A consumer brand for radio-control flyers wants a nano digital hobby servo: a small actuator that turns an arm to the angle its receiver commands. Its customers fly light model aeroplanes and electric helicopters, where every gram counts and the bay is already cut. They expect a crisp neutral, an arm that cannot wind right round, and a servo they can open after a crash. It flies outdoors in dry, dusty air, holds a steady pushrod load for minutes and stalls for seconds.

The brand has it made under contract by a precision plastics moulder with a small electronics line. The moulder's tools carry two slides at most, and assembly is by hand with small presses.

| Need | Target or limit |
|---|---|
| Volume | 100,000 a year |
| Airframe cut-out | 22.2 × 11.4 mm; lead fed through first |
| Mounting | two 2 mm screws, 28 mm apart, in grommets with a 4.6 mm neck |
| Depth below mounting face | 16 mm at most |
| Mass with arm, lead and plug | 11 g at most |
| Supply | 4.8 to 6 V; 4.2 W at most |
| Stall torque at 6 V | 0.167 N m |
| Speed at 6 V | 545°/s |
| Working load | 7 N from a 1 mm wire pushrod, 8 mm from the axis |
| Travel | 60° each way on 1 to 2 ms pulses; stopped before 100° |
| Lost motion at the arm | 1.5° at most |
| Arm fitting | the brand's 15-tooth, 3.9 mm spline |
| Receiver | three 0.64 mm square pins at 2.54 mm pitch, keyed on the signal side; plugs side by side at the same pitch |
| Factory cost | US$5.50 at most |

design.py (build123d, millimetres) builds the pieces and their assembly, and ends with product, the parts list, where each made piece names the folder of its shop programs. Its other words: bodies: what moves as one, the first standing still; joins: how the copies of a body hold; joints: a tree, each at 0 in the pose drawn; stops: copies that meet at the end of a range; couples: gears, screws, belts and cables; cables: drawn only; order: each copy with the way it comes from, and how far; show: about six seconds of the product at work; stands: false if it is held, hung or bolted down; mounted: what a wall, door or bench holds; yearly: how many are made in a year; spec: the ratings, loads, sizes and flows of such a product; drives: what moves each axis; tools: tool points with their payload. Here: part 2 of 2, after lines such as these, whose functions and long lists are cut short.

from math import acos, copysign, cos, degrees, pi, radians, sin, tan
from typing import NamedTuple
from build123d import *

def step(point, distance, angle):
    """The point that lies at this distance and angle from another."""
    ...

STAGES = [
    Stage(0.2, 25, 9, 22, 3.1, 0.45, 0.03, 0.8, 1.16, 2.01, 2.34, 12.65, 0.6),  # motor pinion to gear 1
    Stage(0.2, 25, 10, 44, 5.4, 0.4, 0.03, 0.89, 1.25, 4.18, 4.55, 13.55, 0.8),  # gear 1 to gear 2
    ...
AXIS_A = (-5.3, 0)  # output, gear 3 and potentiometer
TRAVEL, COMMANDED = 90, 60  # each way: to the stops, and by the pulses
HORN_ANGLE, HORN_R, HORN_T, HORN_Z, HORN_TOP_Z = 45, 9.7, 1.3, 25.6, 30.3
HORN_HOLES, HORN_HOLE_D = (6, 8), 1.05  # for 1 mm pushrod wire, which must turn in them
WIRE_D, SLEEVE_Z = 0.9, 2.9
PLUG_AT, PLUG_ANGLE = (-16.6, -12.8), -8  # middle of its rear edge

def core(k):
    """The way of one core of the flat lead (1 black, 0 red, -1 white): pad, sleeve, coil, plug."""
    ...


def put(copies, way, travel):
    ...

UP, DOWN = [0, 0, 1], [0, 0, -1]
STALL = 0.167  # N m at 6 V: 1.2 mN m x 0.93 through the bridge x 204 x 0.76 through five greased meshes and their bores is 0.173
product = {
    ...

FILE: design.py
    "stops": [{"joint": "output", "at": s * TRAVEL, "between": ["Output gear-1", "Top case-1"]} for s in (-1, 1)],
    "couples": [
        {"follows": "gear 4", "drive": "output", "ratio": -STAGES[4].ratio, "between": ["Gear 4-1", "Output gear-1"]},
        {"follows": "gear 3", "drive": "gear 4", "ratio": -STAGES[3].ratio, "between": ["Gear 3-1", "Gear 4-1"]},
        {"follows": "gear 2", "drive": "gear 3", "ratio": -STAGES[2].ratio, "between": ["Gear 2-1", "Gear 3-1"]},
        {"follows": "gear 1", "drive": "gear 2", "ratio": -STAGES[1].ratio, "between": ["Gear 1-1", "Gear 2-1"]},
        {"follows": "rotor", "drive": "gear 1", "ratio": -STAGES[0].ratio, "between": ["Motor pinion-1", "Gear 1-1"]},
    ],
    "drives": [{"joint": "output", "by": ["Motor-1", "Motor rotor-1"], "rated": round(STALL / 3, 3), "peak": STALL, "speed": 545, "brake": False}],
    "tools": [{"on": "Horn-1", "at": [*step(AXIS_A, HORN_HOLES[1], HORN_ANGLE), HORN_TOP_Z], "payload_kg": 0.7}],  # a pushrod's 7 N, across the axis
    # Supply: 4.8 to 6 V from the receiver, 0.7 A at stall (4.2 W, for seconds only); red and black cores (28 AWG, 1.4 A) to pads J1.2 and J1.1.
    # Logic: 3.3 V, 5 mA, from regulator U2, for controller U1 and the potentiometer.
    # Motor: H-bridge Q1 to Q4 (1 A), by its two tabs soldered into the board at M1.
    # Potentiometer: three terminals soldered into the board at RV1, wiper to the converter of U1.
    # Command: 1 to 2 ms pulses on the white core, pad J1.3, through R1 to U1. No brake or stop button: the supply is the stop.
    "cables": [{"d": WIRE_D, "finish": finish, "through": core(k)} for k, finish in ((1, "black plastic"), (0, "#c0283c plastic"), (-1, "white plastic"))],
    "order": [
        put(["Middle case-1"], UP, 20),
        put(["Motor-1", "Motor rotor-1", "Motor pinion-1"], DOWN, 14),
        put(["Gear pin-1", "Idler pin-1"], UP, 5),  # down onto the motor's face, which is backed from below
        put(["Potentiometer-1", "Potentiometer shaft-1"], DOWN, 22),
        put(["Gear 1-1"], UP, 12),  # each gear is greased on teeth, bore and end faces as it goes in
        put(["Gear 2-1"], UP, 12),
        put(["Gear 3-1"], UP, 12),
        put(["Gear 4-1"], UP, 12),
        put(["Output gear-1"], UP, 8),  # with the shaft's tail on an anvil
        {"group": "top", "steps": [{"put": ["Top case-1"]}, put(["Bearing inner ring-1", "Bearing outer ring-1"], DOWN, 12)]},
        put(["@top"], UP, 17),
        put(["Board-1"], DOWN, 5),
        put(["Cable sleeve-1"], DOWN, 5),  # it is already on the lead, and the lead on the board
        put(["Bottom case-1"], DOWN, 10),
        put([f"Case screw-{n}" for n in (1, 2, 3, 4)], DOWN, 18),
        put(["Label-1"], UP, 8),
        put(["Horn-1"], UP, 6),
        put(["Horn screw-1"], UP, 7),
        put(["Plug housing-1"], UP, 5),  # plug and contacts go onto the lead beforehand
        put([f"Socket contact-{n}" for n in (1, 2, 3)], [*step((0, 0), -1, PLUG_ANGLE), 0], 10),
    ],
    "show": [
        {"move": {"output": COMMANDED}, "seconds": 1},
        {"move": {"output": -COMMANDED}, "seconds": 1.5},
        {"move": {"output": COMMANDED / 2}, "seconds": 1},
        {"move": {"output": -COMMANDED / 2}, "seconds": 1},
        {"move": {"output": 0}, "seconds": 1},
    ],
    "stands": False,
    "mounted": ["Top case-1"],  # screwed down by its two tabs
    "spec": {"grams": 9.5, "volts": 6, "watts": 4.2, "loads": [{"joint": "output", "newton_metres": STALL}]},
}
